Our group develops soft electronic skin and needs an artificial right hand of adult size, on a forearm, to wear it. The hand runs on a bench or a robot arm, indoors, in front of visitors. No patient wears it. They must see the skin's gold circuits at work and see the hand close on things: a cup, a ball, a pen. Each finger moves by itself, and the thumb can face the index and middle fingers. The forearm should look like open machinery. The hand must come off it with hand tools.

The skin feels strain, pressure, temperature and humidity on the back and on every digit, and warms itself. Its sensing film is supplied flat, 0.15 mm thick, and bears 30 percent stretch.

We are a small mechatronics workshop with machining, sheet-metal work, several kinds of printing, rubber and resin casting, and an electronics bench. Suppliers nearby cast, forge, mould, sinter, plate and make circuit boards.

| Item | Target or limit |
|---|---|
| Volume | 5 a year |
| Cost per hand, without sensing film | €8,000, tooling included |
| Cuff to fingertip, straight | 240 mm at most |
| Breadth over the knuckles, without thumb | 105 mm at most |
| Forearm behind the cuff | 200 mm at most |
| Mass with forearm | 600 g at most |
| Held object | 0.3 kg |
| Knock on the longest finger's tip, bending it back | 20 N |
| Push on the palm | 50 N |
| Open hand to fist | 1.5 s at most |
| Humidity points | 40 at least |
| Skin temperature, room at 18 to 25 °C | 37 °C; 50 °C at most if control fails |
| Supply | 6 V, 3 A bench supply, serial link |
| Stand or robot | four M4 screws on a 51 mm circle, 44 mm spigot 3 mm high |

---

The hardest duty is the 0.3 kg object. It weighs 2.9 N and hangs by friction between the fingers and the thumb. With rubber pads at a friction of 0.6, the thumb must press with 2.9 / (2 × 0.6) = 2.4 N, say 2.5 N. The other load cases are the 20 N knock that bends a finger back and the 50 N push on the palm, which bends everything down to the stand.

**Six drives in the palm**

A motor in every joint would make each finger free, but a small gearmotor with its shaft is 42 mm long and an adult's finger segments are 24 to 32 mm. Links from the palm would fit, but they fix the ratio between the joints, so a finger could not wrap round both a cup and a pen. I take tendons: one for each finger, one for the thumb's base and one for its two outer joints. A finger's three joints share the tendon's travel until a segment touches the object, and then the others go on.

The six motors could sit in the forearm. They would fill the part that should look open, and six sheaths would cross the wrist, so the hand would not come off easily. In the palm, only four supply and signal cores cross it. Four drives lie across the palm on a pitch of 13.7 mm, with brackets 13.4 mm wide. Each is 52 mm long with its winch, about the full inside width near the cuff, so the two for the thumb lie along the wrist there.

The thumb sets the torque. Straight, its pad is 91 mm from the base hinge, so 2.5 N needs 228 N mm, plus 47 N mm for the return spring at 83 degrees. The tendon's lever there is 10.6 mm. With 0.8 for friction, the pull is 275 / (10.6 × 0.8) = 32.4 N. On a 4 mm drum core the 0.6 mm tendon runs at a radius of 2.3 mm, which asks 0.075 N m of the motor. An N20 gearmotor at 380:1 gives 0.1 N m steadily, and I rate it at 0.08. An 8 mm core would need 0.14 N m, too much for it.

At 85 rpm the drum turns about 6.2 degrees for each degree of a finger's knuckle, which makes 82 degrees a second and 1.1 s for 90 degrees.

The gears bear 0.25 N m, but the motor stalls at 0.49, and a knock can pull a shut finger open. So each drum sits in a slip clutch with a disc spring, set to 0.12 N m. That caps the tendon at 52 N. After a slip the motor's encoder no longer knows the finger's angle, so a bend gauge on each of the six driven hinges gives it afresh.

**Joints that open by themselves**

A second tendon for opening would have to pay out at another rate, because the closing tendon's lever at a knuckle grows from 4.8 to 10.7 mm. A torsion spring round each hinge pin is simpler. At a finger's knuckle, 0.8 mm wire and eight turns give 0.45 N mm a degree, and 30 degrees of preload carry about a level finger's weight.

All fifteen joints share one form: an 11 mm tongue in an 11.5 mm fork, an acetal bush, and a 2.5 mm stainless pin pressed into both cheeks. Beyond its sheath the tendon slides only on round-edged brass bars and steel pins, since a tight braid would saw into nylon.

The knock is taken by shoulders that meet when a finger is straight. At the knuckle the lever is 32 + 24 + 22 = 78 mm, so the moment is 1,560 N mm. The shoulders touch 4.6 to 6 mm above the pin, which puts 1,560 / 5.3 = 294 N on it. Each cheek holds the pin over 1.74 mm, so the pressure is 147 / (1.74 × 2.5) = 34 MPa. Sintered PA12 yields at about 45, so this is a tight spot.

**What five a year allows**

Apart from the small bushes, there are 18 different plastic pieces. Even at €3,000 a mould, injection moulding would cost €54,000, or €10,800 a hand over a year's five, above the whole cost aim. Milled aluminium would need no moulds, but it is nearly three times as dense and the hollow segments are slow to cut. I have the pieces sintered in PA12. The process leaves hollows and undercuts free, but its holes are not accurate, so bearing and pin seats are printed 0.5 mm small and reamed in a jig. Motor deck and brackets are laser-cut aluminium, because the deck carries threads and both hold the motors in line. Hubs, drums and pins are turned.

The forearm is one hollow beam, 20 mm square, with gold-painted plates, a rod and a dummy cylinder. The wrist is fixed, so these only give the look. The push on the palm makes 50 × 199 = 9,950 N mm at the rear of the beam's hollow part, which is about 13 MPa at its corner.

**A skin that must pass the knuckles**

A glove would hide the palm-side tendons and could not be made from flat film. I use seven panels: the back, the thumb's root and one for each digit. The film is bonded into a clear silicone cover 0.9 mm thick, moulded to shape, and the dark hand beneath makes the gold show. A digit's strip is bonded to raised lands on both flanks of each segment, so its crown stays free to stretch, and over each joint it stands up to 1.7 mm off, as slack for bending.

The heaters give 240 W/m², about 20 K over the room at full duty. Over 29,400 mm² that is 7.1 W, or 1.2 A. Six motors at rated torque draw 2.0 A and the electronics 0.1 A, 3.3 A together, so the heaters pause while the motors draw over 1.5 A. One board above the motors drives and reads everything. Each panel has a thin flat ribbon to its own socket, and those that cross a hinge roll in a loop in the palm.

**Assembly and service**

The forearm is built first, with its four cores drawn through the beam and the collar screwed on. Motors, clutches and drum cases go on the deck, the deck into the palm shell, and then the finished digits. Long sheaths are pushed home and the tendons threaded and knotted before the board covers them. Skins follow, and the palm slides onto the collar. The back shell closes last with four screws from the palm side. With these out and the supply unplugged, the hand slides off the forearm.

**Verdicts**

- Volume: met; only the silicone panels need moulds.
- Cost: not costed, so not shown to be met. Printed nylon, stock gearmotors and a single board serve it, but quotes for all parts and the panels' moulds must be added up before release.
- Cuff to fingertip: met, about 210 mm with the skin's loose hood.
- Breadth: met, about 95 mm with skin.
- Forearm: met, 177 mm.
- Mass: estimated at 450 g; to be weighed.
- Thumb facing the index and middle fingers: as drawn, its base swings it under both, and all three tips carry a pad where they meet; to be tried on the first hand.
- Held object: to be tested. By calculation the straight thumb's pad presses with 2.7 N against 2.5 N, which leaves little over for the thumb's own weight. If the object slips, the controller must hold with the motor's full 0.1 N m, which gives 3.5 N.
- Knock: 34 MPa at the knuckle pin, and about 195 N on each of the two inserts that hold the knuckle's block; to be tested.
- Push: the beam holds, with about 13 MPa against a yield of about 45, which leaves room for the notches at its inserts. The most loaded neck screw pulls its insert with about 190 N; to be tested.
- Fist: 1.1 s to a loose fist, with the finger joints at 90, 54 and 27 degrees, and 1.2 s for the thumb, at nominal speed; to be tested under load. A tight fist ends where the fingertips meet the palm, at about 90, 70 and 35 degrees. The three joints then take 13.1 + 9.7 + 3.4 = 26.2 mm of tendon, which is 26.2 / (2π × 2.3) = 1.8 turns of the drum, or 1.8 × 60 / 85 = 1.3 s. Every joint at 90 degrees is out of reach, as the tips would lie about 20 mm inside the palm.
- Humidity points: met, 49.
- Temperature: 37 °C needs 19 of the 20 K in an 18 °C room. A heater stuck on reaches about 45 °C in a 25 °C room. To be tested. A separate cut-out opens at 45 °C, but it feels only the back; if a digit passes 50 °C, its heater needs a cut-out of its own.
- Supply: met, with the heaters' pause: 1.5 + 1.2 + 0.1 = 2.8 A of the 3 A. The serial link has two of the socket's four pins.
- Stand: met in size, with four M4 holes on 51 mm; the recess is 44 mm wide and 3.8 mm deep. Its drawing still needs a tolerance that lets the spigot slide in, such as H7.

I accept some weak spots. The pinch is only a few newtons, far below that of a working prosthesis. The film over a shut finger stretches an estimated 29 percent of its 30. That one I don't accept yet: it comes first in testing, and if it proves higher, the cover must stand further off the joints than 1.7 mm. The skin is open toward the palm and nothing is sealed. There is no brake: with the power off, gearbox friction alone holds only a light grip, so a held object may drop. I have still to ask your group whether it may.

design.py (build123d, millimetres) builds the pieces and their assembly, and ends with product, the parts list, where each made piece names the folder of its shop programs. Its other words: bodies: what moves as one, the first standing still; joins: how the copies of a body hold; joints: a tree, each at 0 in the pose drawn; flexible: thin and springy; couples: gears, screws, belts and cables; springs: their two ends; cables: drawn only; order: each copy with the way it comes from, and how far; show: about six seconds of the product at work; stands: false if it is held, hung or bolted down; mounted: what a wall, door or bench holds; slings: cloth or cord fast to two bodies; bends: pressed aside as the other moves; yearly: how many are made in a year; spec: the ratings, loads, sizes and flows of such a product; drives: what moves each axis; tools: tool points with their payload. Part 1 of 3:

FILE: design.py
"""A tendon-driven right hand under a clear sensor skin, on an open forearm."""
import math
from bisect import bisect
from functools import cache
from itertools import accumulate

from build123d import *


# Frames. ARM: x along the forearm from the cuff, z up. HAND: y toward the thumb, z out of the back.
AXIS_HEIGHT = 73.4
ROLL = 30
ARM = Pos(0, 0, AXIS_HEIGHT)
HAND_IN_ARM = Rot(90 - ROLL, 0, 0)
HAND = ARM * HAND_IN_ARM

# Fingers: knuckle x, y, z, and splay toward the thumb
FINGER_PITCH, FINGER_ROLL = 22.5, 8
KNUCKLES = {
    "index": (111.5, 1.5 * FINGER_PITCH, 6, 7),
    "middle": (118, 0.5 * FINGER_PITCH, 8, 1),
    "ring": (115.5, -0.5 * FINGER_PITCH, 7.5, -9),
    "little": (112, -1.5 * FINGER_PITCH, 4, -7),
}
# The return springs: how far their joints are bent as the hand stands, their wire, their turns, and their preload with the joint straight
# At 0.45 N mm a degree their torque grows faster than the tendon's lever, so the pull rises all the way, from about 2.5 to 5 N. Straight, with its coil on the bush, each gives 8 to 9 N mm;
# fully shut, the wire bears 1200 MPa at most, about half of its strength. The thumb's knuckle has a finger's spring, listed apart because it sits at another angle
# The base's spring differs: it lifts the whole thumb, so it is wound further and its wire works harder; it is short, to leave the root thick eyes
SPRINGS = {"Finger spring": (18, 0.8, 8, 30), "End spring": (12, 0.8, 8, 27),
           "Base spring": (15, 0.7, 7, 75), "Thumb spring": (48, 0.8, 8, 30), "Thumb end spring": (48, 0.7, 8, 44)}
FINGER_SHARES, THUMB_SHARES = (1, 0.6, 0.3), (1, 1, 0.9)  # how far each joint turns for one degree of the first on its tendon, against spring and skin
JOINT_RANGE, BASE_RANGE = 90, 85
# Thumb: its base hinge lies along the palm's edge and swings it under the index and the middle finger; its knuckle is given from that hinge
THUMB_BASE, THUMB_BASE_TILT = (25.5, 36.5, -9), 15
ROOT_LENGTH, ROOT_SLANT, ROOT_TWIST, ROOT_PITCH = 58, 35, 68, 10

# Phalanges, as rows: x from the hinge, y0, y1, z0, z1, fullness
LONG, SHORT, TIP, SMALL_TIP = 32, 24, 29, 24
LONG_ROWS = ((-6, -8.6, 8.6, -13.5, 6.4, 2.6), (14, -8.8, 8.8, -13.5, 6.5, 2.6), (38, -8.4, 8.4, -12, 6.5, 2.6))
SHORT_ROWS = ((-6, -8.4, 8.4, -13, 6.8, 2.6), (11, -8.5, 8.5, -13.5, 6.4, 2.5), (30, -8.2, 8.2, -12, 5.6, 2.5))
TIP_ROWS = ((-6, -8.3, 8.3, -12.5, 6.2, 2.5), (9, -8, 8, -13, 5.2, 2.5), (17, -7.2, 7.2, -11, 4.2, 2.4), (24, -5.8, 5.8, -7.5, 3.2, 2.3),
            (27.5, -4.2, 4.2, -4.8, 2.2, 2.1), (TIP, -2.2, 2.2, -2.8, 0.8, 2))
SMALL_TIP_ROWS = ((-6, -8.3, 8.3, -12, 6.2, 2.5), (8, -8, 8, -12, 5.1, 2.5), (14, -7.2, 7.2, -10.5, 4.2, 2.4), (19.5, -5.8, 5.8, -7.5, 3.2, 2.3),
                  (22.5, -4.2, 4.2, -4.8, 2.2, 2.1), (SMALL_TIP, -2.2, 2.2, -2.8, 0.8, 2))
ROOT_ROWS = ((-63, -6, 6, -4, 6.5, 2.2), (-53, -10, 9, -9, 10, 2.3), (-42, -10, 9.5, -12, 8.5, 2.4), (-27, -10, 10, -13.5, 8, 2.5), (-10, -10, 10, -14, 8, 2.6),
             (0, -9, 9, -14, 7.2, 2.6), (6, -8.5, 8.5, -13, 6, 2.6))
PHALANGES = {"long": (LONG_ROWS, LONG), "short": (SHORT_ROWS, SHORT), "tip": (TIP_ROWS, TIP), "small tip": (SMALL_TIP_ROWS, SMALL_TIP), "root": (ROOT_ROWS, 0),
             "thumb": (LONG_ROWS, LONG), "thumb tip": (TIP_ROWS, TIP)}  # the thumb's long one has its discs lower on the flank, and its tip has the tip pad turned
DIGITS = {"index": ("long", "short", "tip"), "middle": ("long", "short", "tip"), "ring": ("long", "short", "small tip"),
          "little": ("short", "short", "small tip"), "thumb": ("root", "thumb", "thumb tip")}
ROOT_WALL, ROOT_STOP, ROOT_ROOM = 1.8, 9, (-53, -10)  # the root is hollow between these
ROOT_HEEL, ROOT_SOCKET = (3, 18, -11.5, 4.5, -13, -3), (-24, -19)  # they hold its bar and the end of the flexor's sheath
REAR_WEDGE, FRONT_WEDGE, ROOT_WEDGE, ROOT_SIDE_WEDGE = 38, 52, 45, 48  # the faces that meet when a joint is shut; the root's, at its heel and beside it, clear the palm
# A rubber pad lies in the slant of each fingertip: its place there and its slope
PAD_L, PAD_W, PAD_T, PAD_PLAY = 10, 7, 1.5, 0.4
TIPS = ("tip", "thumb tip")
PADS = {**dict.fromkeys(TIPS, (19.5, -8.7, 26)), "small tip": (16.5, -8, 28)}
# Thumb, index and middle finger meet end on, and pinch with a second pad that faces its mate there: its place, its slope, and its turn to the side
TIP_PAD_D, TIP_PAD_SUNK = 7, 0.5
TIP_PADS = {"tip": ((26, 0, -2.5), 60, 0), "thumb tip": ((26, -1.5, -2.3), 65, 30)}

# The joint that all digits share
BARREL_R, BARREL_GAP = 4.3, 0.3
TONGUE_W, FORK_W, TONGUE_CHAMFER = 11, 11.5, 0.4
PIN_D, PIN_L, PIN_HOLE, PIN_CHAMFER = 2.5, 15.6, 2.47, 0.3  # a press fit in both cheeks; it stops on its head, and is pushed out from the other end
PIN_HEAD_D, PIN_HEAD_H, PIN_SEATS = 3.5, 0.5, {"block": 7.8, "root": 7.8, **dict.fromkeys(("long", "thumb", "short"), 7.4)}
BUSH_D, BUSH_BORE, BUSH_L, BUSH_HOLE, BUSH_CHAMFER = 4.57, 2.6, TONGUE_W, 4.5, 0.3  # pressed flush into the tongue, and captive between the cheeks
PRINT_STOCK, REAM_STOCK, LEAD_IN = 0.5, 0.02, 0.3  # reamed seats are printed 0.5 small; they are drawn before the reamer's last 0.02
COIL_OUTSIDE, COIL_GAP, LEG = 3.6, 0.02, 7
COIL_ROOM_R, COIL_ROOM_W, LEG_RAMP = 3.9, 7.9, (-5.5, -1, 0.85)  # the ramp winds a spring's leg under the fork's roof: from x, to x, rise
BASE_ROOM_W = 6.3  # the coil's room between the eyes of the thumb's root
CHANNEL_W, CHANNEL_TOP, CHANNEL_FLOOR = 4.8, 2.6, -6.3
TENDON_D, SHEATH_D = 0.6, 2  # braided polyethylene, 400 N; in the palm it runs in a close-wound steel sheath with a PTFE liner
SHEATH_SOCKET, TENDON_HOLE = 2.3, 1.4
MOUTH_W, MOUTH_FLOOR = 3, -11
# The tendon slides on polished metal only: a round-edged brass bar in every phalanx, to the last of which it is tied, and a steel pin in a fork.
# Each is given by its x from the hinge and the tendon's depth over it. A short phalanx has no pin: its bar serves both joints
KEY_W, KEY_H, KEY_L, KEY_R, KEY_PLAY = 4, 2.5, 14, 1.2, 0.4
BARS = {**dict.fromkeys(("long", "thumb"), (13, 5.3)), "short": (10, 5.3), **dict.fromkeys(PADS, (8, 3.8)), "root": (14, 8)}
KEY_Y, ROOT_KEY_Y, KNOT_ROOM = -1, -3, 2
GUIDE_D, GUIDE_L, GUIDE_HOLE = 2.5, 10, 2.7  # ISO 2338
GUIDES = {"block": (-10.8, 4.3), **dict.fromkeys(("long", "thumb"), (-12.1, 5.3)), "root": (-13.4, 6.3)}

# Knuckle block
BLOCK_W, BLOCK_TOP, BLOCK_R, BLOCK_BACK, BLOCK_PLAY = 17, 6, 4.5, 13, 0.35
TAIL_END, TAIL_Z, TAIL_T, TAIL_RIB_W, TAIL_RIB_H = 21.5, -3, 4, 6.6, 8
TAIL_SCREWS = [(-16.4, side * 5.8) for side in (-1, 1)]
TAIL_BOSS_D, TAIL_BOSS_H = 6.5, 7  # round each of their inserts in the palm shell
# The spur under the tail has an open slot, which comes down over the sheath's end; it sits in a groove of the palm shell, where a rib closes the slot
SPUR_W, SPUR_FLOOR, SPUR_SOCKET, SPUR_RIB_W = 4.4, -6.5, 5, 1.7
# The thumb flexor's sheath leaves the palm by a notch beside the block and crosses the base hinge on its axis, so that it only bends there.
# A flared tube in the root leads it to its socket, whose floor can be seen through a window
FLEXOR_Y, FLEXOR_SLANT, FLEXOR_NOTCH = -11.5, 30, (-13, 1.5)
FLEXOR_BORE, FLEXOR_WALL, FLEXOR_FLARE, FLEXOR_WINDOW = 2.7, 1.2, (4, 8, 4.6), 2  # the flare: from and to along the sheath, and its mouth

# Palm, as rows: x, y0, y1, z0, z1, fullness; the shells part at z = 0
PALM_ROWS = ((0, -26.5, 26.5, -26, 26, 2), (20, -27.5, 28, -24, 23.5, 2.2), (40, -32.5, 33.5, -22, 21, 2.5), (60, -38.5, 38.5, -20.5, 19.5, 2.7),
             (78, -43, 43, -19.5, 18, 3), (92, -43.5, 46, -18, 17, 3.4), (104, -43.5, 45.5, -11, 16.2, 3.8), (115, -43.5, 44.5, -5, 15, 4))
WALL = 1.6
ROOM_FROM, ROOM_TO = 4, 96
FRONT_ARC = ((109.3, -48), (113.3, 0), (109.3, 48))
RIDGES, RIDGE_H, RIDGE_HALF = (36, 65, 108, 142), 1.5, 10  # where they end, in degrees round the back
RIDGE_RISE = ((4, 0, 0.55), (34, 1, 0.7), (85, 1, 1), (122, 0.5, 1))  # x, share of the height, share of the spread
BOSS_D, SEAT_Z = 8, -4
CUFF_SCREWS, FRONT_SCREWS = ((7.5, -19.5), (7.5, 19.5)), ((83, -38.5), (69, 35))
FRONT_SEAT_Z, PILOT_D, PILOT_H = -5, 5, 1
THUMB_PAD_Y, THUMB_BAY_TOP = 12.8, 7.8  # the pad under the thumb's block ends beside the deck; its bay is open at the parting
# The heaters' thermal cut-out lies under a ridge that the back panel rests on. A rim and a foam lid shut the motors' heat out of its pocket
CUTOUT_PLACE, CUTOUT, CUTOUT_RIM = Pos(30, -6, 21.1) * Rot(5, 7, 0), (13.5, 5.4, 2.4), 1.2
CUTOUT_LID, CUTOUT_NOTCH = (CUTOUT[0] + 1 + 2 * CUTOUT_RIM, CUTOUT[1] + 0.5 + 2 * CUTOUT_RIM, 3), (3.4, 1.4)

RIBBON_SLOT = (5.5, 1.5, 10)  # under the back panel, for its ribbon: x, length, width

# Winches: x and y of the drum's groove, the heading of the shaft, and the socket that the tendon leaves by
WINCHES = {"index": (82.1, 29.5, 90, "low"), "middle": (41, -18.5, -90, "high"), "ring": (54.7, -23, -90, "high"), "little": (68.4, -27, -90, "high"),
           "thumb": (25.5, -8.5, 0, "high"), "thumb base": (25.5, 5.5, 0, "under")}
# Side, rise, turn toward the shaft's end, and reach from the drum. The low and the under one aim a straight stub of sheath at the end of its block's slot
OUTLETS = {"high": (1, 30, 0, 8), "low": (-1, 10.5, 7, 7), "under": (-1, 180 + THUMB_BASE_TILT, 0, 7)}
CASES = {"Drum case": ("high",), "Stub drum case": ("low", "under")}
OUTLET_FLOOR, OUTLET_D = 4.2, 4.2
# Where the sheaths lie between their sockets, in the hand
SHEATH_WAYS = {"middle": ((54, -14.5, 5.2), (70, -2, 4.4), (86, 8.3, 3.9)), "ring": ((68, -19.5, 5.2), (83, -12.5, 4)), "little": ((81.5, -29.6, 3),),
               "thumb": ((28.6, 8, 5.8), (31.4, 17.5, 5), (33.2, 25.5, 1.8), (34.9, 31.4, -3.1))}
MOTOR_Z, MOTOR_HEIGHT = -3, 9
# N m: the motor gives 0.1 steadily and stalls at 0.49. The controller limits its current to MOTOR_LIMIT and holds with MOTOR_RATED; the clutch slips at 0.12, and the gears bear 0.25
MOTOR_RATED, MOTOR_LIMIT, MOTOR_RPM, MOTOR_AMPS = 0.08, 0.1, 85, 0.33
TENDON_EFFICIENCY = 0.8  # through the sheath and over the first pin; each further joint takes up to 0.15 more
BRACKET_T, BRACKET_R, BRACKET_W, BRACKET_TOP, BRACKET_FOOT = 1.5, 1.5, 13.4, 5, 10.5
BOSS_HOLE, M1_6_HOLE, FOOT_HOLES = 4.4, 2, ((-3.5, 7.5), (3.5, 7.5))  # the motor can shift 0.2 each way, into line with the case's bearing
MOTOR_SCREW_L, MOTOR_WASHER = 3, (3.5, 1.7, 0.3)  # they clamp metal only; the screw enters the gearbox 1.2, and 0.9 to 1.5 at its limits
# The slip clutch, along the shaft from the gearbox's face: hub, drum, disc spring, nut, and the hub's journal in the end of the case
HUB_D, HUB_FROM, HUB_TO, HUB_BORE, HUB_FLOOR, HUB_CHAMFER, SET_SCREW_Z = 6, 3.9, 10.9, 3.05, 10.15, 0.3, 7
SPINDLE_D, SPINDLE_PITCH, SPINDLE_TO, THREAD_FROM, JOURNAL_D, JOURNAL_TO = 3, 0.5, 17.7, 15, 1.95, 20
DRUM_D, DRUM_CORE, DRUM_BORE, DRUM_TO = 6.4, 4, 3.03, 15.5  # 35 N in the tendon at the motor's rated torque, 43 N at its limit, 52 N when the clutch slips
FLANGE_T, DRUM_GROOVE, DRUM_CHAMFER = 0.5, 1.85, 0.1
ANCHOR_D, ANCHOR_R, KNOT_D, KNOT_Z = 0.8, 2.45, 1.5, 14.4
DISC_SPRING, DISC_SPRING_H, NUT_AF, NUT_H = (6, 3.2, 0.3), 0.34, 5.5, 1.5  # 0.45 high when free; the nut is set to the slipping torque and locked with threadlocker
GROOVE_Z = HUB_TO + FLANGE_T + DRUM_GROOVE / 2
TENDON_R = (DRUM_CORE + TENDON_D) / 2
CASE_H, CASE_R, CASE_TO, CASE_BORE, CASE_FLOOR, CASE_BEARING, CASE_WINDOW = 10, 2, 20.2, 6.8, 18, 2, 2.4
CASE_FOOT_W, CASE_FOOT_L, CASE_HEAD_ROOM, CASE_KEY_HOLE = 11, 8, (4.4, 4), 2.3  # it stands on the deck against the bracket; a key reaches the motor's screws through it
DECK_TOP, DECK_T, DECK_R = MOTOR_Z - MOTOR_HEIGHT, 2.5, 1.5
DECK_OUTLINE = ((3.4, -14.3), (21, -14.3), (26, -21), (32, -21), (35, -16), (45, -16), (49, -20.5), (59, -20.5), (63, -24.5), (77, -24.5), (80, -27.2), (86, -27.2),
                (88.5, -18), (88.5, 26.8), (65, 26.8), (59, 4.5), (37, 4.5), (33, 12), (16, 12), (14.5, 16.8), (10.3, 16.8), (8.5, 12), (3.4, 12))
DECK_WINDOWS = (((28.5, -1), (10, 6)), ((81, -2), (10, 14)), ((68.5, 8), (8, 8)))
DECK_SCREWS, DECK_PEGS, PEG_D = ((30, -8), (78, -13), (68, 16)), ((30, 6.5), (68.5, -0.5)), 3
DECK_SEAT_Z = DECK_TOP - 5
POSTS, POST_D, POST_BORE, POST_L = ((12, 14.4), (29, -18.5), (68, 23.5), (83, -24.5)), 4, 2.4, 20
BOARD_T, BOARD_R = 1.2, 1.5
BOARD_OUTLINE = ((9, -14), (16.5, -21.5), (51, -21.5), (56.5, -27), (87, -27), (87, 27), (56.5, 27), (49.5, 20), (14.7, 20), (9, 15))
BOARD_Z = DECK_TOP + POST_L
# Sockets on the board: the middle of the mouth and the way it faces
MOTOR_SOCKETS = {"index": (72, -27, -90), "middle": (45.2, 20, 90), "ring": (60.6, 27, 90), "little": (62, -27, -90), "thumb": (36.8, -21.5, -90), "thumb base": (46.8, -21.5, -90)}
SKIN_SOCKETS = {"back": (28, 4, 180), "root": (21.6, 20, 90), "index": (79, 20.7, 180), "middle": (79, 8.5, 180), "ring": (79, -3.7, 180), "little": (79, -15.9, 180),
                "thumb": (34, 20, 90)}
INLET, INLET_PITCH, CUTOUT_SOCKET = (9, -5.5, 180), 2.5, (10, 6.5, 180)  # JST XH and PH

# Screw holes and heat-set inserts. Screws that go into aluminium or into a gearbox are set with a weak threadlocker
M2_HOLE, M2_5_HOLE, M2_5_INSERT, M2_5_HEAD_ROOM = 2.2, 2.8, 3.5, 5.4
INSERT_L, INSERT_DEPTH, LONG_INSERT_L, LONG_INSERT_DEPTH = 4, 4.6, 6, 6.6
PLAY = 0.25  # on each side of what slips into a printed seat

# Collar
COLLAR_L, COLLAR_R0, COLLAR_R1, COLLAR_WALL, COLLAR_FLOOR = 28.5, 17.5, 24, 2.2, 4
SPIGOT_R, LUG_T, LUG_W = 22.75, 4, 6
RING_GROOVE_X, LINE_W, LINE_DEPTH, LINE_ANGLE = -10, 1.2, 0.6, 58
LINE_SWEEP = ((RING_GROOVE_X, 0), (-6.5, 2), (-3, 8), (0.5, 19))  # ahead of the ring the upper grooves sweep toward the top: x, degrees
BEAD, BEAD_R, BEAD_SUNK = ((-28, 8.2), (-21, 7.4), (-11, 2.7), (-6, 1.5), (-0.5, 2.3)), 1, 0.2
NECK_SCREW_R, NECK_PILOT_D, NECK_PILOT_L = 9.9, 13.6, 2

# Forearm. Rod and cylinder are trim and move nothing: the wrist is fixed
NECK_D, HUB_X, FLANGE_X, WRIST_FLANGE_T = 27, -47, -39.5, 8
FLANGE_OUTLINE = ((-28, -5), (-24, -16), (13, -16), (18, -2), (5, 25.6), (-12, 25.6))
BEAM, BEAM_R, BEAM_BORE = 20, 4, 10
BEAM_ROOM, BEAM_ROOM_SPAN = 13.5, (-114, -74)
BEAM_END, BEAM_SOCKET = -144, 14
BEAM_SCREWS = [(y, z) for y in (-6.2, 6.2) for z in (-6.2, 6.2)]
STRIP, STRIP_R, STRIP_AT = (39, 2, 2.5), 0.5, (-73.5, -BEAM / 2, 2.2)
PLATE_T, PLATE_TONGUE, FOOT_T, FOOT_W, PLATE_SCREWS = 3, 1.2, 3, 8.5, ((-68, 5), (-120, 5))
PLATE_END = -129.5
FIN_FRONT, FIN_MID, FIN_BASE, RAIL_Z, RAIL_D, RAIL_FRONT = -58, -101, 16, 31.5, 5, -69.7
FIN_EDGE, FIN_WINDOW = ((-70.5, 16), (-75.5, 20.5), (-77, 28)), ((-87.5, 16), (-93, 22.3))
KEEL = ((-47.5, -10), (-47.5, -14.5), (-46, -17.5), (-46, -24.6), (-90, -25.8), (-90, -34), (-97, -39), (-113, -39), (PLATE_END, -26), (PLATE_END, -10))
KEEL_LIP, KEEL_LIP_W, KEEL_RIM, KEEL_RIM_W = 2.8, 6, 1.6, 4
FIN_BEAD_Z, FIN_BEAD_R, FIN_CAP = 11.6, 0.7, (1.6, 0.9)  # a bead runs along the upper plate's base, to a raised band at its end
ROD_AT, ROD_SLOPE, ROD_D, ROD_L, ROD_PEG = (FLANGE_X, -9.5, 15.3), 2.2, 3.5, 95, 2.5
SLEEVE_D, SLEEVE_L, SLEEVE_BORE, SLEEVE_GAP = 5, 10, 3.55, 0.8
RAM_Y, RAM_Z, PEG_PLAY, END_PLAY = -20.5, -9.8, 0.4, 0.6
NOSE, NOSE_TIP_R = ((3.7, 0), (6, 11.5), (7, 11.5), (7, 15)), 1.8  # radius, distance behind the flange
NOSE_PEG_D, NOSE_PEG_L, NOSE_SOCKET_D, NOSE_SOCKET_L = 4, 3, 8, 5
CYLINDER_D, BAND_D, BAND_W, BAND_PITCH, CONE_L, RAM_D, RAM_RING_D = 15, 19.5, 5.8, 23, 7.5, 8, 10.5
CYLINDER_BORE, CYLINDER_ROOM, RAM_SEAT = 4.2, 11.5, 2

# Housing at the forearm's end, with the supply's socket below and its switch on top
HOUSING_D, HOUSING_WALL, HOUSING_FLOOR, HOUSING_L, HOUSING_EDGE = 60, 1.6, 3, 43, 3
SOCKET_WALL, SOCKET_FLOOR, RIB_T = 2.5, 3, 2  # the beam is bedded in a ribbed socket with epoxy, and its end is drawn down by four screws
HOUSING_X = BEAM_END + BEAM_SOCKET
END_X = HOUSING_X - HOUSING_L
END_T, END_PILOT, END_PANEL, END_RECESS_D, END_PCD, END_CHAMFER = 4, 1, 1.2, 44, 51, 0.4
END_COUNTERBORE, END_HEAD_DEPTH, END_PILOT_D = 5, 2.5, HOUSING_D - 2 * HOUSING_WALL - 0.3
PANEL_X, PANEL_Z, PANEL_T, PANEL_W, GX_HOLE = -159.5, 28, 2, 21, 12.2

# Skin, of a soft silicone (Shore A 10) that a joint stretches with about 10 N mm. Each panel has two layers:
# a film with the heater, the sensors and their ribbon, made flat on a wafer line, and the clear cover that it is laminated into.
# The cover is moulded to the shape that the draped sheet takes
FILM_T, SKIN_T, SKIN_GAP = 0.15, 0.9, 0.1
# The humidity discs come bonded to the film's tracks and lie under a lip of the cover. Transfer tape keeps each flat on an island of the hand
DISC_D, DISC_T, DISC_WINDOW = 5, 0.2, 4.2
ISLAND_D, ISLAND_PLAY, ISLAND_FOOT = 3.6, 0.2, 0.9
DISC_X, DISC_PITCH, DISC_ACROSS = 28, 16.3, (24, 7, -10, -27)
MORE_DISCS = ((11.7, 7), (11.7, -27), (76.9, 41), (93.2, 41))
FINGER_DISCS = {"long": (10, 22), "thumb": (12, 22), "short": (13,), **dict.fromkeys(TIPS, (10, 18)), "small tip": (10,)}
# A strip is laminated to a land on both flanks of each phalanx, with primer and an RTV silicone adhesive that also fills the lands' keying holes.
# A joint's pull of 2.2 N is spread over 85 mm2 or more, and the crown stays free to stretch. From x to x, and degrees up from each side
LANDS = {"long": (7.5, 24.5), "thumb": (9.5, 24.5), "short": (9, 17), **dict.fromkeys(TIPS, (7.5, 20.5)), "small tip": (7.5, 16)}
LAND_TURNS, LAND_FOOT, KEYING_D, KEYING_DEPTH, KEYING_TURN, KEYING_EDGE = (12, 48), 1.2, 1.5, 1.5, 28, 2
DISC_TURN, LANE_PITCH = 130, 26
DISC_TURNS = {**dict.fromkeys(FINGER_DISCS, DISC_TURN), "thumb": 175}
ROOT_DISCS = ((-43, 90), (-30, 142), (-21, 98), (-8, 112))
SKIN_RIDGE_HALF = 19
# The back panel: x, first and last degree round the palm; its front edge; where it stands off: x, degree, their spreads, height
BACK_EDGES = ((0.5, -40, 225), (8, -25, 222), (19, 9, 205), (55, 9, 196), (78, -5, 200), (96, -12, 212), (121, 4, 176))
BACK_FRONT = ((97, -54), (111, -44), (118, -24), (120, 0), (117, 26), (112, 43), (104, 54))
BACK_LIFTS = ((21, 14, 20, 36, 6), (90, 205, 19, 34, 5), (94, 22, 26, 26, 1.2), (110, 195, 16, 36, 2))
# The finger strips: how far the hem hangs loose toward the little finger, by distance from the knuckle
STRIP_FROM, STRIP_TURNS, HOOD, HOOD_RAKE, BLEND = 1.5, (-30, 200), 3, 0.7, 6
THUMB_EDGES = ((0, -18, 228), (22, -18, 228), (31, -18, 197), (66, -18, 197))  # its hem is cut back at the bent joint
START_TOP, START_RAKE, START_FADE, JOINT_LIFT = 7, 0.55, 16, 1.7  # a strip clears its knuckle's cheeks, and stands off at each joint, as slack for its shutting
HEMS = {"index": ((0, 0), (62, 0), (80, 4), (90, 3)), "middle": ((0, 0), (54, 0), (74, 9), (90, 5)), "ring": ((0, 0), (56, 0), (72, 4), (84, 2)),
        "little": ((0, 4), (24, 3), (48, 3), (66, 8), (76, 10.5)), "thumb": ((0, 0), (66, 0))}
ROOT_EDGES, ROOT_FLARE = ((-48, 0, 125), (-38, -12, 170), (-26, -20, 185), (-12, -25, 155), (1, -25, 135)), ((-48, 0), (-10, 0), (1, 1.2))
ROOT_PANEL_TURN = 70  # its crown lies so far round the root from the thumb's back
TRACE_D, LOOP_R = 0.2, 1.4
# A ribbon is a polyimide flat cable, stiff enough to push itself back: 0.8 N would buckle it over a shut knuckle, and it slides with 0.03 N.
# Its end is bonded to a seat on the phalanx and to the film's pads. It bends round the hinge clear of the stops, and a gauge printed on it there gives the joint's angle
RIBBON_T, RIBBON_W, RIBBON_Z, RIBBON_BOND = 0.1, 6.5, 6.1, 5
GAUGE_L, GAUGE_BEND, GAUGE_TAIL = 12, 15, 3
RIBBON_WAY_W, RIBBON_WAY_H, RIBBON_WAY_DROP, RIBBON_WAY_RAMP = 7.7, 1.2, 0.85, 5  # its way slopes down into the block behind the stop
# Every heater gives the same W/m2, which at full duty is 20 K over the room; each film's area in mm2, and its grams
VOLTS, HEATER_FLUX = 6, 240
FILM_SIZES = {"back": (13250, 2.4), "root": (1700, 0.4), "index": (3170, 0.6), "middle": (3290, 0.6), "ring": (2980, 0.6), "little": (2830, 0.5), "thumb": (2160, 0.5)}
HEATER_OHMS = {name: round(VOLTS ** 2 / (HEATER_FLUX * area / 1e6)) for name, (area, _) in FILM_SIZES.items()}
BACK_LANES, FINGER_LANES, ROOT_LANES = [19 + 10.8 * k for k in range(16)], [DISC_TURN + LANE_PITCH * k for k in range(-5, 3)], [20 + 24 * k for k in range(6)]


# ---------------------------------------------------------------- curved bodies

def row_at(rows, x):
    """The row at x, on curves that pass through the given rows and never overshoot them."""
    x = min(max(x, rows[0][0]), rows[-1][0])
    k = min(bisect([r[0] for r in rows], x), len(rows) - 1) - 1
    rates = [[(v - u) / (b[0] - a[0]) for u, v in zip(a, b)] for a, b in zip(rows, rows[1:])]
    slopes = [rates[0], *([2 * p * q / (p + q) if p * q > 0 else 0 for p, q in zip(a, b)] for a, b in zip(rates, rates[1:])), rates[-1]]
    h = rows[k + 1][0] - rows[k][0]
    t = (x - rows[k][0]) / h
    return tuple((1 + 2 * t) * (1 - t) ** 2 * a + t * (1 - t) ** 2 * h * p + t * t * (3 - 2 * t) * b + t * t * (t - 1) * h * q
                 for a, b, p, q in zip(rows[k], rows[k + 1], slopes[k], slopes[k + 1]))[1:]


def steps(first, last, count):
    return [first + (last - first) * k / count for k in range(count + 1)]


def swell(t):
    """A smooth hump of height 1 between -1 and 1."""
    return (1 + math.cos(math.pi * t)) / 2 if abs(t) < 1 else 0


def on_oval(a, b, n, t):
    c, s = math.cos(t), math.sin(t)
    r = (abs(c) ** n + abs(s) ** n) ** (-1 / n)
    return a * r * c, b * r * s


@cache
def quarter_run(a, b, n):
    points = [on_oval(a, b, n, t) for t in steps(0, math.pi / 2, 40)]
    return [0, *accumulate(map(math.dist, points, points[1:]))]


def around(row, turn, off=0.0, mid=None):
    """The point (y, z) of a row, turn degrees of its girth from +y over the top, and off outside it."""
    y0, y1, z0, z1, n = row
    mid = (z0 + z1) / 2 if mid is None else mid
    turn = (turn + 180) % 360 - 180
    a, b = (y1 - y0) / 2, z1 - mid if turn >= 0 else mid - z0
    run = quarter_run(a, b, n)
    length = run[-1] * (1 - abs(abs(turn) - 90) / 90)
    k = min(bisect(run, length), 40) - 1
    y, z = on_oval(a, b, n, (k + (length - run[k]) / (run[k + 1] - run[k])) * math.pi / 80)
    out = (abs(y / a) ** (n - 1) / a, abs(z / b) ** (n - 1) / b)
    y, z = (v + off * w / math.hypot(*out) for v, w in zip((y, z), out))
    return (y0 + y1) / 2 + math.copysign(y, 90 - abs(turn)), mid + math.copysign(z, turn)


def curve(points, closed=False):
    return Edge.make_spline([Vector(p) for p in points], periodic=closed, parameters=list(range(len(points) + closed)))


def lofted(point, stations, count):
    """A solid through closed sections; point(x, turn) gives its surface."""
    return Solid.make_loft([Wire([curve([point(x, turn) for turn in steps(-90, 270, count)[:-1]], True)]) for x in stations])


@cache
def limb(rows, pointed=False):
    first, last = rows[0][0], rows[-1][0]
    stations = [first + (last - first) * (1 - (1 - t) ** 1.7 if pointed else t) for t in steps(0, 1, 12 if pointed else 20 if rows is ROOT_ROWS else 8)]
    return lofted(lambda x, turn: (x, *around(row_at(rows, x), turn)), stations, 20)


def ridge(x, turn, half):
    height, spread = row_at(RIDGE_RISE, x)
    return RIDGE_H * height * sum(swell((turn - 90 - (at - 90) * spread) / half) for at in RIDGES)


@cache
def palm_outside():
    return lofted(lambda x, turn: (x, *around(row_at(PALM_ROWS, x), turn, ridge(x, turn, RIDGE_HALF), 0)), steps(0, PALM_ROWS[-1][0], 14), 90)


@cache
def palm_inside():
    return lofted(lambda x, turn: (x, *around(row_at(PALM_ROWS, x), turn, -WALL, 0)), steps(ROOM_FROM, ROOM_TO, 10), 36)


# ---------------------------------------------------------------- places

def block_place(digit):
    """A knuckle block's hinge, in the hand."""
    if digit == "thumb":
        return Pos(*THUMB_BASE) * Rot(0, 0, 90) * Rot(0, THUMB_BASE_TILT, 0)
    x, y, z, splay = KNUCKLES[digit]
    return Pos(x, y, z) * Rot(0, 0, splay) * Rot(-FINGER_ROLL, 0, 0)


ROOT_END = Rot(0, 0, -ROOT_SLANT) * Pos(ROOT_LENGTH, 0, 0) * Rot(-ROOT_TWIST, 0, 0)
ROOT_FORK, ROOT_PANEL = ROOT_END * Rot(0, -ROOT_PITCH, 0), ROOT_END * Rot(ROOT_PANEL_TURN, 0, 0)


def fork_of(digit, k):
    return DIGITS[digit][k - 1] if k else "block"


def spring_of(digit, k):
    if digit == "thumb":
        return ("Base spring", "Thumb spring", "Thumb end spring")[k]
    return "End spring" if k == 2 else "Finger spring"


def bend_of(digit, k):
    return SPRINGS[spring_of(digit, k)][0]


@cache
def hinge(digit, k):
    """The k-th hinge of a digit, as its fork lies."""
    if k == 0:
        return HAND * block_place(digit)
    kind = DIGITS[digit][k - 1]
    return link(digit, k - 1) * (ROOT_FORK if kind == "root" else Pos(PHALANGES[kind][1], 0, 0))


@cache
def link(digit, k):
    return hinge(digit, k) * Rot(0, bend_of(digit, k), 0)


def motor_place(winch):
    """A gearbox's face, in the hand: z along the shaft, y up."""
    x, y, heading, _ = WINCHES[winch]
    return Pos(x, y, MOTOR_Z) * Rot(0, 0, heading + 90) * Rot(90, 0, 0) * Pos(0, 0, -GROOVE_Z)


def outlet_place(outlet):
    """Where a tendon leaves its drum, in the case: z along the tendon."""
    side, rise, turn, _ = OUTLETS[outlet]
    return Rot(0, 0, side * rise) * Pos(0, TENDON_R, GROOVE_Z) * Rot(0, side * (90 - turn), 0)


def bar_place(kind):
    x, depth = BARS[kind]
    return Pos(x, ROOT_KEY_Y if kind == "root" else KEY_Y, -depth - (TENDON_D + KEY_H) / 2)


def guide_place(kind):
    """A guide pin's middle, from its fork's hinge."""
    x, depth = GUIDES[kind]
    return Pos(x, 0, -depth - (TENDON_D + GUIDE_D) / 2)


def guide_of(kind):
    """The round that a tendon leaves a fork by: its x from the hinge, and the tendon's depth over it."""
    return GUIDES.get(kind) or (BARS[kind][0] + KEY_W / 2 - KEY_R - PHALANGES[kind][1], BARS[kind][1])


def pad_place(kind):
    """A pad's seat, z outward."""
    x, z, slope = PADS[kind]
    return Pos(x, 0, z) * Rot(0, 180 - slope, 0)


def tip_pad_place(kind):
    at, slope, turn = TIP_PADS[kind]
    return Pos(*at) * Rot(0, 180 - slope, 0) * Rot(turn, 0, 0)


def spot(place, *point):
    return (place * Pos(*point)).position


def way(place, *direction):
    return spot(place, *direction) - place.position


SHELL_SEATS = [(x, y, SEAT_Z) for x, y in CUFF_SCREWS] + [(x, y, FRONT_SEAT_Z) for x, y in FRONT_SCREWS]
DECK_SEATS = [(x, y, DECK_SEAT_Z) for x, y in DECK_SCREWS]
FOOT_SCREWS = [tuple(spot(motor_place(w), across, 0, -back))[:2] for w in WINCHES for across, back in FOOT_HOLES]
CASE_FOOT = Pos(0, -MOTOR_HEIGHT, BRACKET_T + CASE_FOOT_L / 2) * Rot(90, 0, 0)  # its insert, z out of the hole
CASE_SCREWS = [tuple((motor_place(w) * CASE_FOOT).position)[:2] for w in WINCHES]
FLEXOR_ENTRY = Pos(0, FLEXOR_Y, 0) * Rot(0, 0, -FLEXOR_SLANT)  # in the root, x along the sheath
FLEXOR_SOCKET = ROOT_FORK * Pos(0, 0, -GUIDES["root"][1])
NECK_SCREWS = [(NECK_SCREW_R * math.cos(math.radians(a)), NECK_SCREW_R * math.sin(math.radians(a))) for a in (90, 210, 330)]
END_SCREWS = [(END_PCD / 2 * math.cos(math.radians(a)), END_PCD / 2 * math.sin(math.radians(a))) for a in range(45, 360, 90)]
STAND_HOLES = [(END_PCD / 2 * math.cos(math.radians(a)), END_PCD / 2 * math.sin(math.radians(a))) for a in range(0, 360, 90)]
ROD_PLACE = Pos(*ROD_AT) * Rot(0, -90 - ROD_SLOPE, 0)  # z runs back along the rod
RAM_PLACE = Pos(FLANGE_X, RAM_Y, RAM_Z) * Rot(0, -90, 0)
END_PLACE = Location(Plane((END_X, 0, 0), x_dir=(0, 1, 0), z_dir=(1, 0, 0)))
ALONG_X, ALONG_Y, FLIP = (0, 90, 0), (90, 0, 0), Rot(180, 0, 0)
UP, DOWN = (Align.CENTER, Align.CENTER, Align.MIN), (Align.CENTER, Align.CENTER, Align.MAX)


def slab(x0, x1, y0, y1, z0, z1):
    return Solid.make_box(x1 - x0, y1 - y0, z1 - z0, Plane((x0, y0, z0)))


def tan(degrees):
    return math.tan(math.radians(degrees))


# ---------------------------------------------------------------- digits

@cache
def tongue_room():
    """What a phalanx gives up round its rear hinge, beside the tongue, for the fork's cheeks."""
    with BuildPart() as room:
        Cylinder(BARREL_R + BARREL_GAP, 2 * BLOCK_W, rotation=ALONG_Y)
        Box(20, TONGUE_W, 20, mode=Mode.SUBTRACT)
    return room.part


def seat(d, width, run_out, stock):
    """A hole along y before it is reamed, with a lead-in at each end of its width."""
    r, mouth, half = (d - stock) / 2, d / 2 + LEAD_IN + 0.1, width / 2
    side = [(r, half + 0.1 - (mouth - r)), (mouth, half + 0.1), (mouth, half + run_out), (0, half + run_out)]
    return Rot(*ALONG_Y) * turned(*[(radius, -z) for radius, z in side[::-1]], *side)


def spring_room(width=COIL_ROOM_W):
    """Round a hinge, in fork and tongue alike: the spring's legs bear on its roof."""
    return slab(-LEG - 1, LEG + 1, -width / 2, width / 2, -BARREL_R - BARREL_GAP / 2, COIL_OUTSIDE)


@cache
def fork_room(kind, stock):
    """Room for tongue, spring and hinge pin, the guide pin's blind hole, and the slot in which the tendon swings down from it."""
    x, depth = guide_of(kind)
    ramp_from, ramp_to, rise = LEG_RAMP
    with BuildPart() as room:
        Cylinder(BARREL_R + BARREL_GAP, FORK_W, rotation=ALONG_Y)
        add([Pos(0, PIN_SEATS[kind] - PIN_L / 2, 0) * seat(PIN_HOLE, PIN_L, 6, stock), spring_room()])
        with Locations((0, PIN_SEATS[kind], 0)):
            Cylinder(PIN_HEAD_D / 2 + PLAY, 6, rotation=ALONG_Y, align=DOWN)
        with BuildSketch(Plane.XZ):
            Polygon((ramp_from, 0), (ramp_to, 0), (ramp_to, COIL_OUTSIDE + rise), (ramp_from, COIL_OUTSIDE), align=None)
        extrude(amount=COIL_ROOM_W / 2, both=True)
        add(slab(x + 0.4, 2, -MOUTH_W / 2, MOUTH_W / 2, -20, -COIL_ROOM_R))
        if kind in GUIDES:
            add(slab(x - 2, 2, -MOUTH_W / 2, MOUTH_W / 2, -depth - 1, -COIL_ROOM_R))
            with Locations(guide_place(kind) * Pos(0, -GUIDE_L / 2, 0)):
                Cylinder(GUIDE_HOLE / 2, 2 * GUIDE_L, rotation=ALONG_Y, align=DOWN)
    return room.part


def channel(first, last):
    """The hollow of a phalanx: the tendon runs along its floor."""
    with BuildPart() as room:
        with BuildSketch(Plane.YZ.offset(first)) as section:
            with Locations((0, (CHANNEL_TOP + CHANNEL_FLOOR) / 2)):
                Rectangle(CHANNEL_W, CHANNEL_TOP - CHANNEL_FLOOR)
            fillet(section.vertices().group_by(Axis.Y)[0], CHANNEL_W / 3)
        extrude(amount=last - first)
    return room.part


def barrel():
    with BuildPart() as part:
        Cylinder(BARREL_R, TONGUE_W, rotation=ALONG_Y)
        chamfer(part.edges().filter_by(GeomType.CIRCLE), TONGUE_CHAMFER)
    return part.part


def tongue_holes(kind, stock):
    """Channel, coil room, bush seat, the tendon's mouth and the bar's blind slot; where the tendon is tied, a slot to reach round the bar."""
    key_x, tied = BARS[kind][0], kind == "root" or "tip" in kind
    knot = key_x + KEY_W / 2 + KNOT_ROOM
    opens = 1 if kind == "root" else -1
    with BuildPart() as holes:
        add(channel(-2 * BARREL_R, LEG + 4 if kind == "root" else knot if tied else PHALANGES[kind][1] + 10))
        add([spring_room(BASE_ROOM_W if kind == "root" else COIL_ROOM_W), seat(BUSH_HOLE, TONGUE_W, 0.2, stock)])
        if "tip" in kind:  # here the bar lies close under the spring, whose room opens into its slot
            add(slab(key_x - KEY_W / 2, LEG + 1, -COIL_ROOM_W / 2, COIL_ROOM_W / 2, bar_place(kind).position.Z, 0))
        add(slab(0, knot if tied else key_x - KEY_W / 2 + 0.4, -MOUTH_W / 2, MOUTH_W / 2, -20 if tied else MOUTH_FLOOR, CHANNEL_FLOOR + 1))
        with BuildSketch(Plane(bar_place(kind) * Pos(0, -opens * KEY_L / 2, KEY_PLAY / 2) * Plane.XZ.location)):  # the bar lies on the slot's floor
            RectangleRounded(KEY_W + KEY_PLAY, KEY_H + KEY_PLAY, KEY_R + KEY_PLAY / 2)
        extrude(amount=2 * KEY_L, dir=(0, opens, 0))
    return holes.part


def islands(kind):
    """The flat tops on a phalanx that carry its humidity discs, z outward."""
    def point(x, aside=0):
        return Vector(x, *around(row_at(skin_rows(kind), x), DISC_TURNS[kind] + aside, SKIN_GAP + FILM_T))
    slopes = [(x, point(x + 0.5) - point(x - 0.5), point(x, 2) - point(x, -2)) for x in FINGER_DISCS[kind]]
    return [Location(Plane(point(x), x_dir=along, z_dir=across.cross(along))) for x, along, across in slopes]


def shell_over(point, stations, edges, count, inside, outside):
    """A layer between two offsets of the surface point(x, turn, off); edges(x) gives its first and last degree."""
    sections = []
    for s in stations:
        inner, outer = ([point(s, turn, off) for turn in steps(*edges(s), count)] for off in (inside, outside))
        sections.append(Wire([curve(inner), Edge.make_line(inner[-1], outer[-1]), curve(outer[::-1]), Edge.make_line(outer[0], inner[0])]))
    return Solid.make_loft(sections)


def lands(kind):
    """The two raised faces of a phalanx that its strip is bonded to, and the mouths of their keying holes, z outward."""
    def point(x, turn, off):
        return Vector(x, *around(row_at(skin_rows(kind), x), turn, off))
    (first, last), (low, high) = LANDS[kind], LAND_TURNS
    faces = [shell_over(point, steps(first, last, 4), lambda x: turns, 4, -LAND_FOOT, SKIN_GAP) for turns in ((low, high), (180 - high, 180 - low))]
    return faces, [Location(Plane(point(x, turn, 0), z_dir=point(x, turn, 1) - point(x, turn, 0)))
                   for x in (first + KEYING_EDGE, last - KEYING_EDGE) for turn in (KEYING_TURN, 180 - KEYING_TURN)]


def ribbon_seat(length):
    return slab(-1, length, -RIBBON_WAY_W / 2, RIBBON_WAY_W / 2, RIBBON_Z, 2 * RIBBON_Z)


@cache
def ribbon_way(length):
    """The room in which a ribbon slides, from a hinge back."""
    floor = [(RIBBON_WAY_RAMP, BLOCK_TOP + RIBBON_WAY_DROP), (-RIBBON_WAY_RAMP, BLOCK_TOP - RIBBON_WAY_DROP), (-length, BLOCK_TOP - RIBBON_WAY_DROP)]
    with BuildPart() as room:
        with BuildSketch(Plane.XZ):
            Polygon(*floor[::-1], *[(x, z + RIBBON_WAY_H) for x, z in floor], align=None)
        extrude(amount=RIBBON_WAY_W / 2, both=True)
    return room.part


def phalanx(kind, stock=REAM_STOCK):
    rows, length = PHALANGES[kind]
    is_tip, deep = "tip" in kind, 16 if "tip" in kind else min(16, length / (tan(REAR_WEDGE) + tan(FRONT_WEDGE)))
    front = [(40, -deep), (40, 12)] if is_tip else [(length, 0), (length, 12)]
    bonded, keying = lands(kind)
    with BuildPart() as part:
        with BuildSketch(Plane.XZ) as side:
            Polygon((0, 12), (0, 0), (deep * tan(REAR_WEDGE), -deep), *front, align=None)
            if not is_tip:
                fillet(side.vertices().sort_by(Axis.Y)[0], 2)
        extrude(amount=BLOCK_W, both=True)
        add(limb(rows, is_tip), mode=Mode.INTERSECT)
        add(bonded)
        with Locations(*keying):
            Cylinder(KEYING_D / 2, 2 * KEYING_DEPTH, mode=Mode.SUBTRACT)
        with Locations(*islands(kind)):
            Cylinder(ISLAND_D / 2, 2 * ISLAND_FOOT, align=DOWN)
        if kind in TIP_PADS:
            with Locations(tip_pad_place(kind)):
                Cylinder((TIP_PAD_D + PAD_PLAY) / 2, PAD_T, align=UP, mode=Mode.SUBTRACT)
            split(bisect_by=Plane(tip_pad_place(kind)).offset(TIP_PAD_SUNK), keep=Keep.BOTTOM)
        if is_tip:
            with BuildSketch(Plane(pad_place(kind))):
                SlotOverall(PAD_L + PAD_PLAY, PAD_W + PAD_PLAY)
            extrude(amount=2 * PAD_T, mode=Mode.SUBTRACT)
        else:
            add(limb(rows) & Pos(length, 0, 0) * Solid.make_cylinder(BARREL_R, 2 * BLOCK_W, Plane.XZ.offset(-BLOCK_W)))  # cheeks
            add([Pos(length, 0, 0) * fork_room(kind, stock), ribbon_seat(RIBBON_BOND + 2 * PLAY)], mode=Mode.SUBTRACT)
        add(barrel())
        add(tongue_room(), mode=Mode.SUBTRACT)
        add(tongue_holes(kind, stock), mode=Mode.SUBTRACT)
    return part.part


def make_long_phalanx():
    return phalanx("long")


def make_thumb_phalanx():
    return phalanx("thumb")


def make_short_phalanx():
    return phalanx("short")


def make_fingertip():
    return phalanx("tip")


def make_small_fingertip():
    return phalanx("small tip")


def make_thumb_tip():
    return phalanx("thumb tip")


def make_tip_pad():
    with BuildPart() as pad:
        Cylinder(TIP_PAD_D / 2, PAD_T, align=UP)
    return pad.part


def make_pad():
    with BuildPart() as pad:
        with BuildSketch():
            SlotOverall(PAD_L, PAD_W)
        extrude(amount=PAD_T)
    return pad.part


# The thumb strip's ribbon bows in the root's hollow, and leaves it by a slot over the base
ROOT_SLOT = Pos(9.8, -1, 0)


@cache
def flexor_path():
    """The sheath's way through the root, from the flare to the socket."""
    return Edge.make_spline([spot(FLEXOR_ENTRY, FLEXOR_FLARE[1], 0, 0), spot(FLEXOR_SOCKET, ROOT_SOCKET[0], 0, 0)], [way(at, 1, 0, 0) for at in (FLEXOR_ENTRY, FLEXOR_SOCKET)])


def flexor_tube(d):
    """From the base's axis to the socket's floor."""
    with BuildPart() as tube:
        with BuildSketch(Plane(flexor_path() @ 0, z_dir=flexor_path() % 0)):
            Circle(d / 2)
        sweep(path=flexor_path())
        for at, first, last in ((FLEXOR_ENTRY, 0, FLEXOR_FLARE[1]), (FLEXOR_SOCKET, *ROOT_SOCKET)):
            with Locations(at * Pos(first, 0, 0)):
                Cylinder(d / 2, last - first, rotation=ALONG_X, align=UP)
    return tube.part

def thumb_root(stock=REAM_STOCK):
    (mouth, floor), (flare_from, flare_to, flare_d) = ROOT_SOCKET, FLEXOR_FLARE
    with BuildPart() as room:
        add(ROOT_END * lofted(lambda x, turn: (x, *around(row_at(ROOT_ROWS, x), turn, -ROOT_WALL)), steps(*ROOT_ROOM, 8), 20))
        add(ROOT_FORK * slab(mouth - 1, 0, -BLOCK_W, BLOCK_W, -30, FLEXOR_BORE + PLAY - GUIDES["root"][1]), mode=Mode.SUBTRACT)
        add([slab(-30, BARREL_R + BARREL_GAP + ROOT_WALL, -60, 60, -30, 30), Rot(0, -ROOT_SIDE_WEDGE, 0) * slab(-30, ROOT_WALL, -60, 60, -30, 0)], mode=Mode.SUBTRACT)
        add([flexor_tube(FLEXOR_BORE + 2 * FLEXOR_WALL), slab(-30, ROOT_SLOT.position.X, -TONGUE_W / 2, 60, -30, 30)], mode=Mode.SUBTRACT)
    with BuildPart() as heel:
        add(slab(*ROOT_HEEL))
        fillet(heel.edges(), 1.5)
    with BuildPart() as root:
        add([ROOT_END * limb(ROOT_ROWS), heel.part, *PANELS["root"].islands(ROOT_PANEL)])
        with BuildSketch(Plane.XZ):  # the faces toward the palm
            Polygon((0, 30), (-30, 30), (-30, -30), (30 * tan(ROOT_WEDGE), -30), (0, 0), align=None)
        extrude(amount=60, both=True, mode=Mode.SUBTRACT)
        add(Rot(0, -ROOT_SIDE_WEDGE, 0) * slab(-30, 0, -60, ROOT_HEEL[2] - PLAY, -30, 0), mode=Mode.SUBTRACT)
        with BuildSketch(Plane.XZ.offset(-ROOT_HEEL[3])):  # the stop that meets the block when the base is shut
            Polygon((0, 0), (ROOT_STOP * tan(BASE_RANGE - FRONT_WEDGE), -ROOT_STOP), (ROOT_STOP * tan(ROOT_WEDGE) + 1, -ROOT_STOP), align=None)
        extrude(amount=ROOT_HEEL[3] + BLOCK_W / 2)
        with BuildSketch(Plane(ROOT_FORK * Plane.XZ.location)):  # the faces toward the next phalanx
            Polygon((0, 20), (0, 0), (-18 * tan(FRONT_WEDGE), -18), (20, -18), (20, 20), align=None)
            Circle(BARREL_R, mode=Mode.SUBTRACT)
        extrude(amount=20, both=True, mode=Mode.SUBTRACT)
        add(ROOT_FORK * fork_room("root", stock), mode=Mode.SUBTRACT)
        add(barrel())
        add(tongue_room(), mode=Mode.SUBTRACT)
        add(tongue_holes("root", stock), mode=Mode.SUBTRACT)
        add(room.part, mode=Mode.SUBTRACT)
        add(ROOT_FORK * channel(-LEG - 6, 10), mode=Mode.SUBTRACT)
        add(flexor_tube(FLEXOR_BORE), mode=Mode.SUBTRACT)
        with Locations(FLEXOR_ENTRY * Pos(flare_from, 0, 0)):
            Cone(flare_d / 2, SHEATH_SOCKET / 2, flare_to - flare_from, rotation=ALONG_X, align=UP, mode=Mode.SUBTRACT)
        with Locations(FLEXOR_SOCKET * Pos(floor, 0, 0)):
            Cylinder(TENDON_HOLE / 2, 2 * SPUR_SOCKET, rotation=ALONG_X, mode=Mode.SUBTRACT)
            with Locations((-FLEXOR_WINDOW / 2 - PLAY, 0, 0)):
                Cylinder(FLEXOR_WINDOW / 2, BLOCK_W, align=DOWN, mode=Mode.SUBTRACT)
        add(ROOT_FORK * ribbon_way(BLOCK_BACK), mode=Mode.SUBTRACT)
        add([ROOT_FORK * Rot(0, 0, 180) * ribbon_seat(RIBBON_WAY_RAMP / 2), ribbon_seat(ROOT_SLOT.position.X)], mode=Mode.SUBTRACT)
        with Locations(ROOT_SLOT):
            Box(RIBBON_SLOT[1], RIBBON_WAY_W, 15, align=UP, mode=Mode.SUBTRACT)
    return root.part


def make_thumb_root():
    return thumb_root()


def block_section(grow=0.0, deep=30):
    with BuildSketch(Plane.YZ.offset(-BLOCK_BACK)) as section:
        with Locations((0, BLOCK_TOP + grow)):
            Rectangle(BLOCK_W + 2 * grow, deep, align=(Align.CENTER, Align.MAX))
        fillet(section.vertices().group_by(Axis.Y)[-1], BLOCK_R + grow)
    return section.sketch


def knuckle_block(stock=REAM_STOCK):
    with BuildPart() as block:
        extrude(block_section(), amount=2 * BLOCK_BACK)
        with BuildSketch(Plane.XZ):
            Polygon((0, 10), (-BLOCK_BACK, 10), (-BLOCK_BACK, -BLOCK_BACK / tan(FRONT_WEDGE)), (0, 0), align=None)
            Circle(BARREL_R)
        extrude(amount=BLOCK_W, both=True, mode=Mode.INTERSECT)
        add(channel(2 - BLOCK_BACK, 10), mode=Mode.SUBTRACT)
        add(slab(-TAIL_END, -BLOCK_BACK, -BLOCK_W / 2, BLOCK_W / 2, TAIL_Z, TAIL_Z + TAIL_T))
        add(slab(-TAIL_END, -BLOCK_BACK, -TAIL_RIB_W / 2, TAIL_RIB_W / 2, TAIL_Z, TAIL_Z + TAIL_RIB_H))
        add(slab(-TAIL_END, -BLOCK_BACK, -SPUR_W / 2, SPUR_W / 2, SPUR_FLOOR, TAIL_Z))
        add(fork_room("block", stock), mode=Mode.SUBTRACT)
        with Locations((-TAIL_END, 0, -GUIDES["block"][1])):
            Cylinder(SHEATH_SOCKET / 2, SPUR_SOCKET, rotation=ALONG_X, align=UP, mode=Mode.SUBTRACT)
            Cylinder(TENDON_HOLE / 2, TAIL_END - LEG, rotation=ALONG_X, align=UP, mode=Mode.SUBTRACT)
        add(slab(-TAIL_END, SPUR_SOCKET - TAIL_END, -SHEATH_SOCKET / 2, SHEATH_SOCKET / 2, SPUR_FLOOR, -GUIDES["block"][1]), mode=Mode.SUBTRACT)
        add(ribbon_way(TAIL_END), mode=Mode.SUBTRACT)
        with Locations(*TAIL_SCREWS):
            Cylinder(M2_5_HOLE / 2, 20, mode=Mode.SUBTRACT)
    return block.part


def make_knuckle_block():
    return knuckle_block()


def turned(*outline):
    """A solid of revolution about z, from (radius, z) corners."""
    with BuildPart() as part:
        with BuildSketch(Plane.XZ):
            Polygon(*outline, align=None)
        revolve(axis=Axis.Z)
    return part.part


def make_bush():
    with BuildPart() as bush:
        Cylinder(BUSH_D / 2, BUSH_L)
        chamfer(bush.edges().filter_by(GeomType.CIRCLE).sort_by(Axis.Z)[-1], BUSH_CHAMFER)
        Hole(BUSH_BORE / 2)
    return bush.part


def make_pin():
    with BuildPart() as pin:
        Cylinder(PIN_D / 2, PIN_L, align=UP)
        chamfer(pin.edges().filter_by(GeomType.CIRCLE).sort_by(Axis.Z)[-1], PIN_CHAMFER)
        Cylinder(PIN_HEAD_D / 2, PIN_HEAD_H, align=DOWN)
    return pin.part


def make_key():
    with BuildPart() as key:
        with BuildSketch(Plane.XZ):
            RectangleRounded(KEY_W, KEY_H, KEY_R)
        extrude(amount=KEY_L / 2, both=True)
    return key.part


def coil_of(name):
    """The radius of the wire's centre line, and how far each leg lies from the coil's middle."""
    bend, wire, turns, _ = SPRINGS[name]
    return COIL_OUTSIDE - wire / 2, (wire + COIL_GAP) * (turns + bend / 360) / 2


def torsion_spring(name):
    (r, half), (bend, wire, *_) = coil_of(name), SPRINGS[name]
    with BuildPart() as spring:
        Cylinder(r + wire / 2, 2 * half + wire, rotation=ALONG_Y)
        Cylinder(r - wire / 2, 2 * half + wire, rotation=ALONG_Y, mode=Mode.SUBTRACT)
        chamfer(spring.edges().filter_by(GeomType.CIRCLE), wire / 4)
        with Locations(Pos(-LEG / 2, -half, r), Rot(0, bend, 0) * Pos(LEG / 2, half, r)):
            Cylinder(wire / 2 - 0.005, LEG, rotation=ALONG_X)
    return spring.part


def make_finger_spring():
    return torsion_spring("Finger spring")


def make_end_spring():
    return torsion_spring("End spring")


def make_base_spring():
    return torsion_spring("Base spring")


def make_thumb_spring():
    return torsion_spring("Thumb spring")


def make_thumb_end_spring():
    return torsion_spring("Thumb end spring")


# ---------------------------------------------------------------- palm

@cache
def knuckle_bay(wide):
    """The room that a knuckle block takes and that its finger swings through."""
    reach, low = BLOCK_BACK + 0.5, -(BLOCK_BACK + 0.5) / tan(FRONT_WEDGE)
    with BuildPart() as bay:
        extrude(block_section(BLOCK_PLAY, BLOCK_TOP + BLOCK_BACK / tan(FRONT_WEDGE) + 2 * BLOCK_PLAY), amount=2 * BLOCK_BACK)
        if wide:
            with BuildSketch(Plane.XZ):
                Polygon((12, 9.8), (-reach, low + 0.4), (-reach, -40), (12, -40), align=None)
            extrude(amount=FINGER_PITCH / 2 + 3, both=True)
        else:
            add(slab(-BLOCK_BACK, BLOCK_BACK, -BLOCK_W / 2 - BLOCK_PLAY, BLOCK_W / 2 + BLOCK_PLAY, 0, THUMB_BAY_TOP))
            add(slab(-BLOCK_BACK, BLOCK_BACK, FLEXOR_NOTCH[0], 0, FLEXOR_NOTCH[1], THUMB_BAY_TOP))
    return bay.part


@cache
def palm_hollow():
    """Both shells as one, with the bosses and pads that grow from their wall."""
    with BuildPart() as room:
        add(palm_inside())
        with Locations(*CUFF_SCREWS, *FRONT_SCREWS):
            Cylinder(BOSS_D / 2, 60, mode=Mode.SUBTRACT)
        with Locations(*[(x, y, DECK_TOP - DECK_T) for x, y in DECK_SCREWS + DECK_PEGS]):
            Cylinder(BOSS_D / 2 + 0.5, 20, align=DOWN, mode=Mode.SUBTRACT)
        for digit in DIGITS:
            pad = block_place(digit) * slab(-TAIL_END, 0, -BLOCK_W / 2 - 0.5 * (digit == "thumb"), BLOCK_W / 2 + 0.5 * (digit == "thumb"), -40, TAIL_Z)
            add(pad & slab(0, 60, THUMB_PAD_Y, 60, -60, 0) if digit == "thumb" else pad, mode=Mode.SUBTRACT)
    with BuildPart() as palm:
        add(palm_outside())
        with BuildSketch():
            with BuildLine():
                ThreePointArc(*FRONT_ARC)
                Polyline(FRONT_ARC[2], (130, 48), (130, -48), FRONT_ARC[0])
            make_face()
        extrude(amount=40, both=True, mode=Mode.SUBTRACT)
        add(room.part, mode=Mode.SUBTRACT)
        Cylinder(SPIGOT_R + PLAY, 2 * ROOM_FROM + 2 * PLAY, rotation=ALONG_X, mode=Mode.SUBTRACT)
        with Locations(*CUFF_SCREWS):  # the collar's lugs lie between the bosses
            Box(BOSS_D + 1, BOSS_D + 0.4, LUG_T, mode=Mode.SUBTRACT)
        for digit in KNUCKLES:
            add(block_place(digit) * knuckle_bay(True), mode=Mode.SUBTRACT)
        add(block_place("thumb") * knuckle_bay(False), mode=Mode.SUBTRACT)
    return palm.part


def make_back_shell():
    with BuildPart() as shell:
        add(palm_hollow())
        split(bisect_by=Plane.XY)
        add(PANELS["back"].islands())
        for digit in KNUCKLES:
            add(block_place(digit) * slab(-TAIL_END - 3, 1 - BLOCK_BACK, -BLOCK_W / 2 - 0.8, BLOCK_W / 2 + 0.8, -20, TAIL_Z + TAIL_T + 2.9), mode=Mode.SUBTRACT)
            add(block_place(digit) * slab(-TAIL_END - 3, 1 - BLOCK_BACK, -RIBBON_WAY_W / 2, RIBBON_WAY_W / 2, 0, BLOCK_TOP + BLOCK_PLAY), mode=Mode.SUBTRACT)
            add(block_place(digit) * ribbon_way(BLOCK_BACK), mode=Mode.SUBTRACT)
        with Locations((RIBBON_SLOT[0], 0, 0)):
            Box(*RIBBON_SLOT[1:], 30, align=UP, mode=Mode.SUBTRACT)
        with BuildSketch(Plane(CUTOUT_PLACE)):
            RectangleRounded(*CUTOUT_LID[:2], CUTOUT_RIM)
        extrude(amount=-CUTOUT[2])
        with Locations(CUTOUT_PLACE):
            Box(CUTOUT_LID[0] - 2 * CUTOUT_RIM, CUTOUT_LID[1] - 2 * CUTOUT_RIM, 2 * CUTOUT[2], align=DOWN, mode=Mode.SUBTRACT)
            with Locations((-CUTOUT_LID[0] / 2, 0, -CUTOUT[2])):  # for its leads
                Box(4 * CUTOUT_RIM, CUTOUT_NOTCH[0], 2 * CUTOUT_NOTCH[1], mode=Mode.SUBTRACT)
        with Locations(*[(x, y, LUG_T / 2) for x, y in CUFF_SCREWS], *[(x, y, PILOT_H) for x, y in FRONT_SCREWS]):
            Cylinder(M2_5_INSERT / 2, INSERT_DEPTH, align=UP, mode=Mode.SUBTRACT)
        with Locations(*FRONT_SCREWS):
            Cylinder(PILOT_D / 2 + PLAY, PILOT_H, align=UP, mode=Mode.SUBTRACT)
    return shell.part


def make_cutout_lid():
    with BuildPart() as lid:
        with BuildSketch():
            RectangleRounded(*CUTOUT_LID[:2], CUTOUT_RIM)
        extrude(amount=CUTOUT_LID[2])
    return lid.part
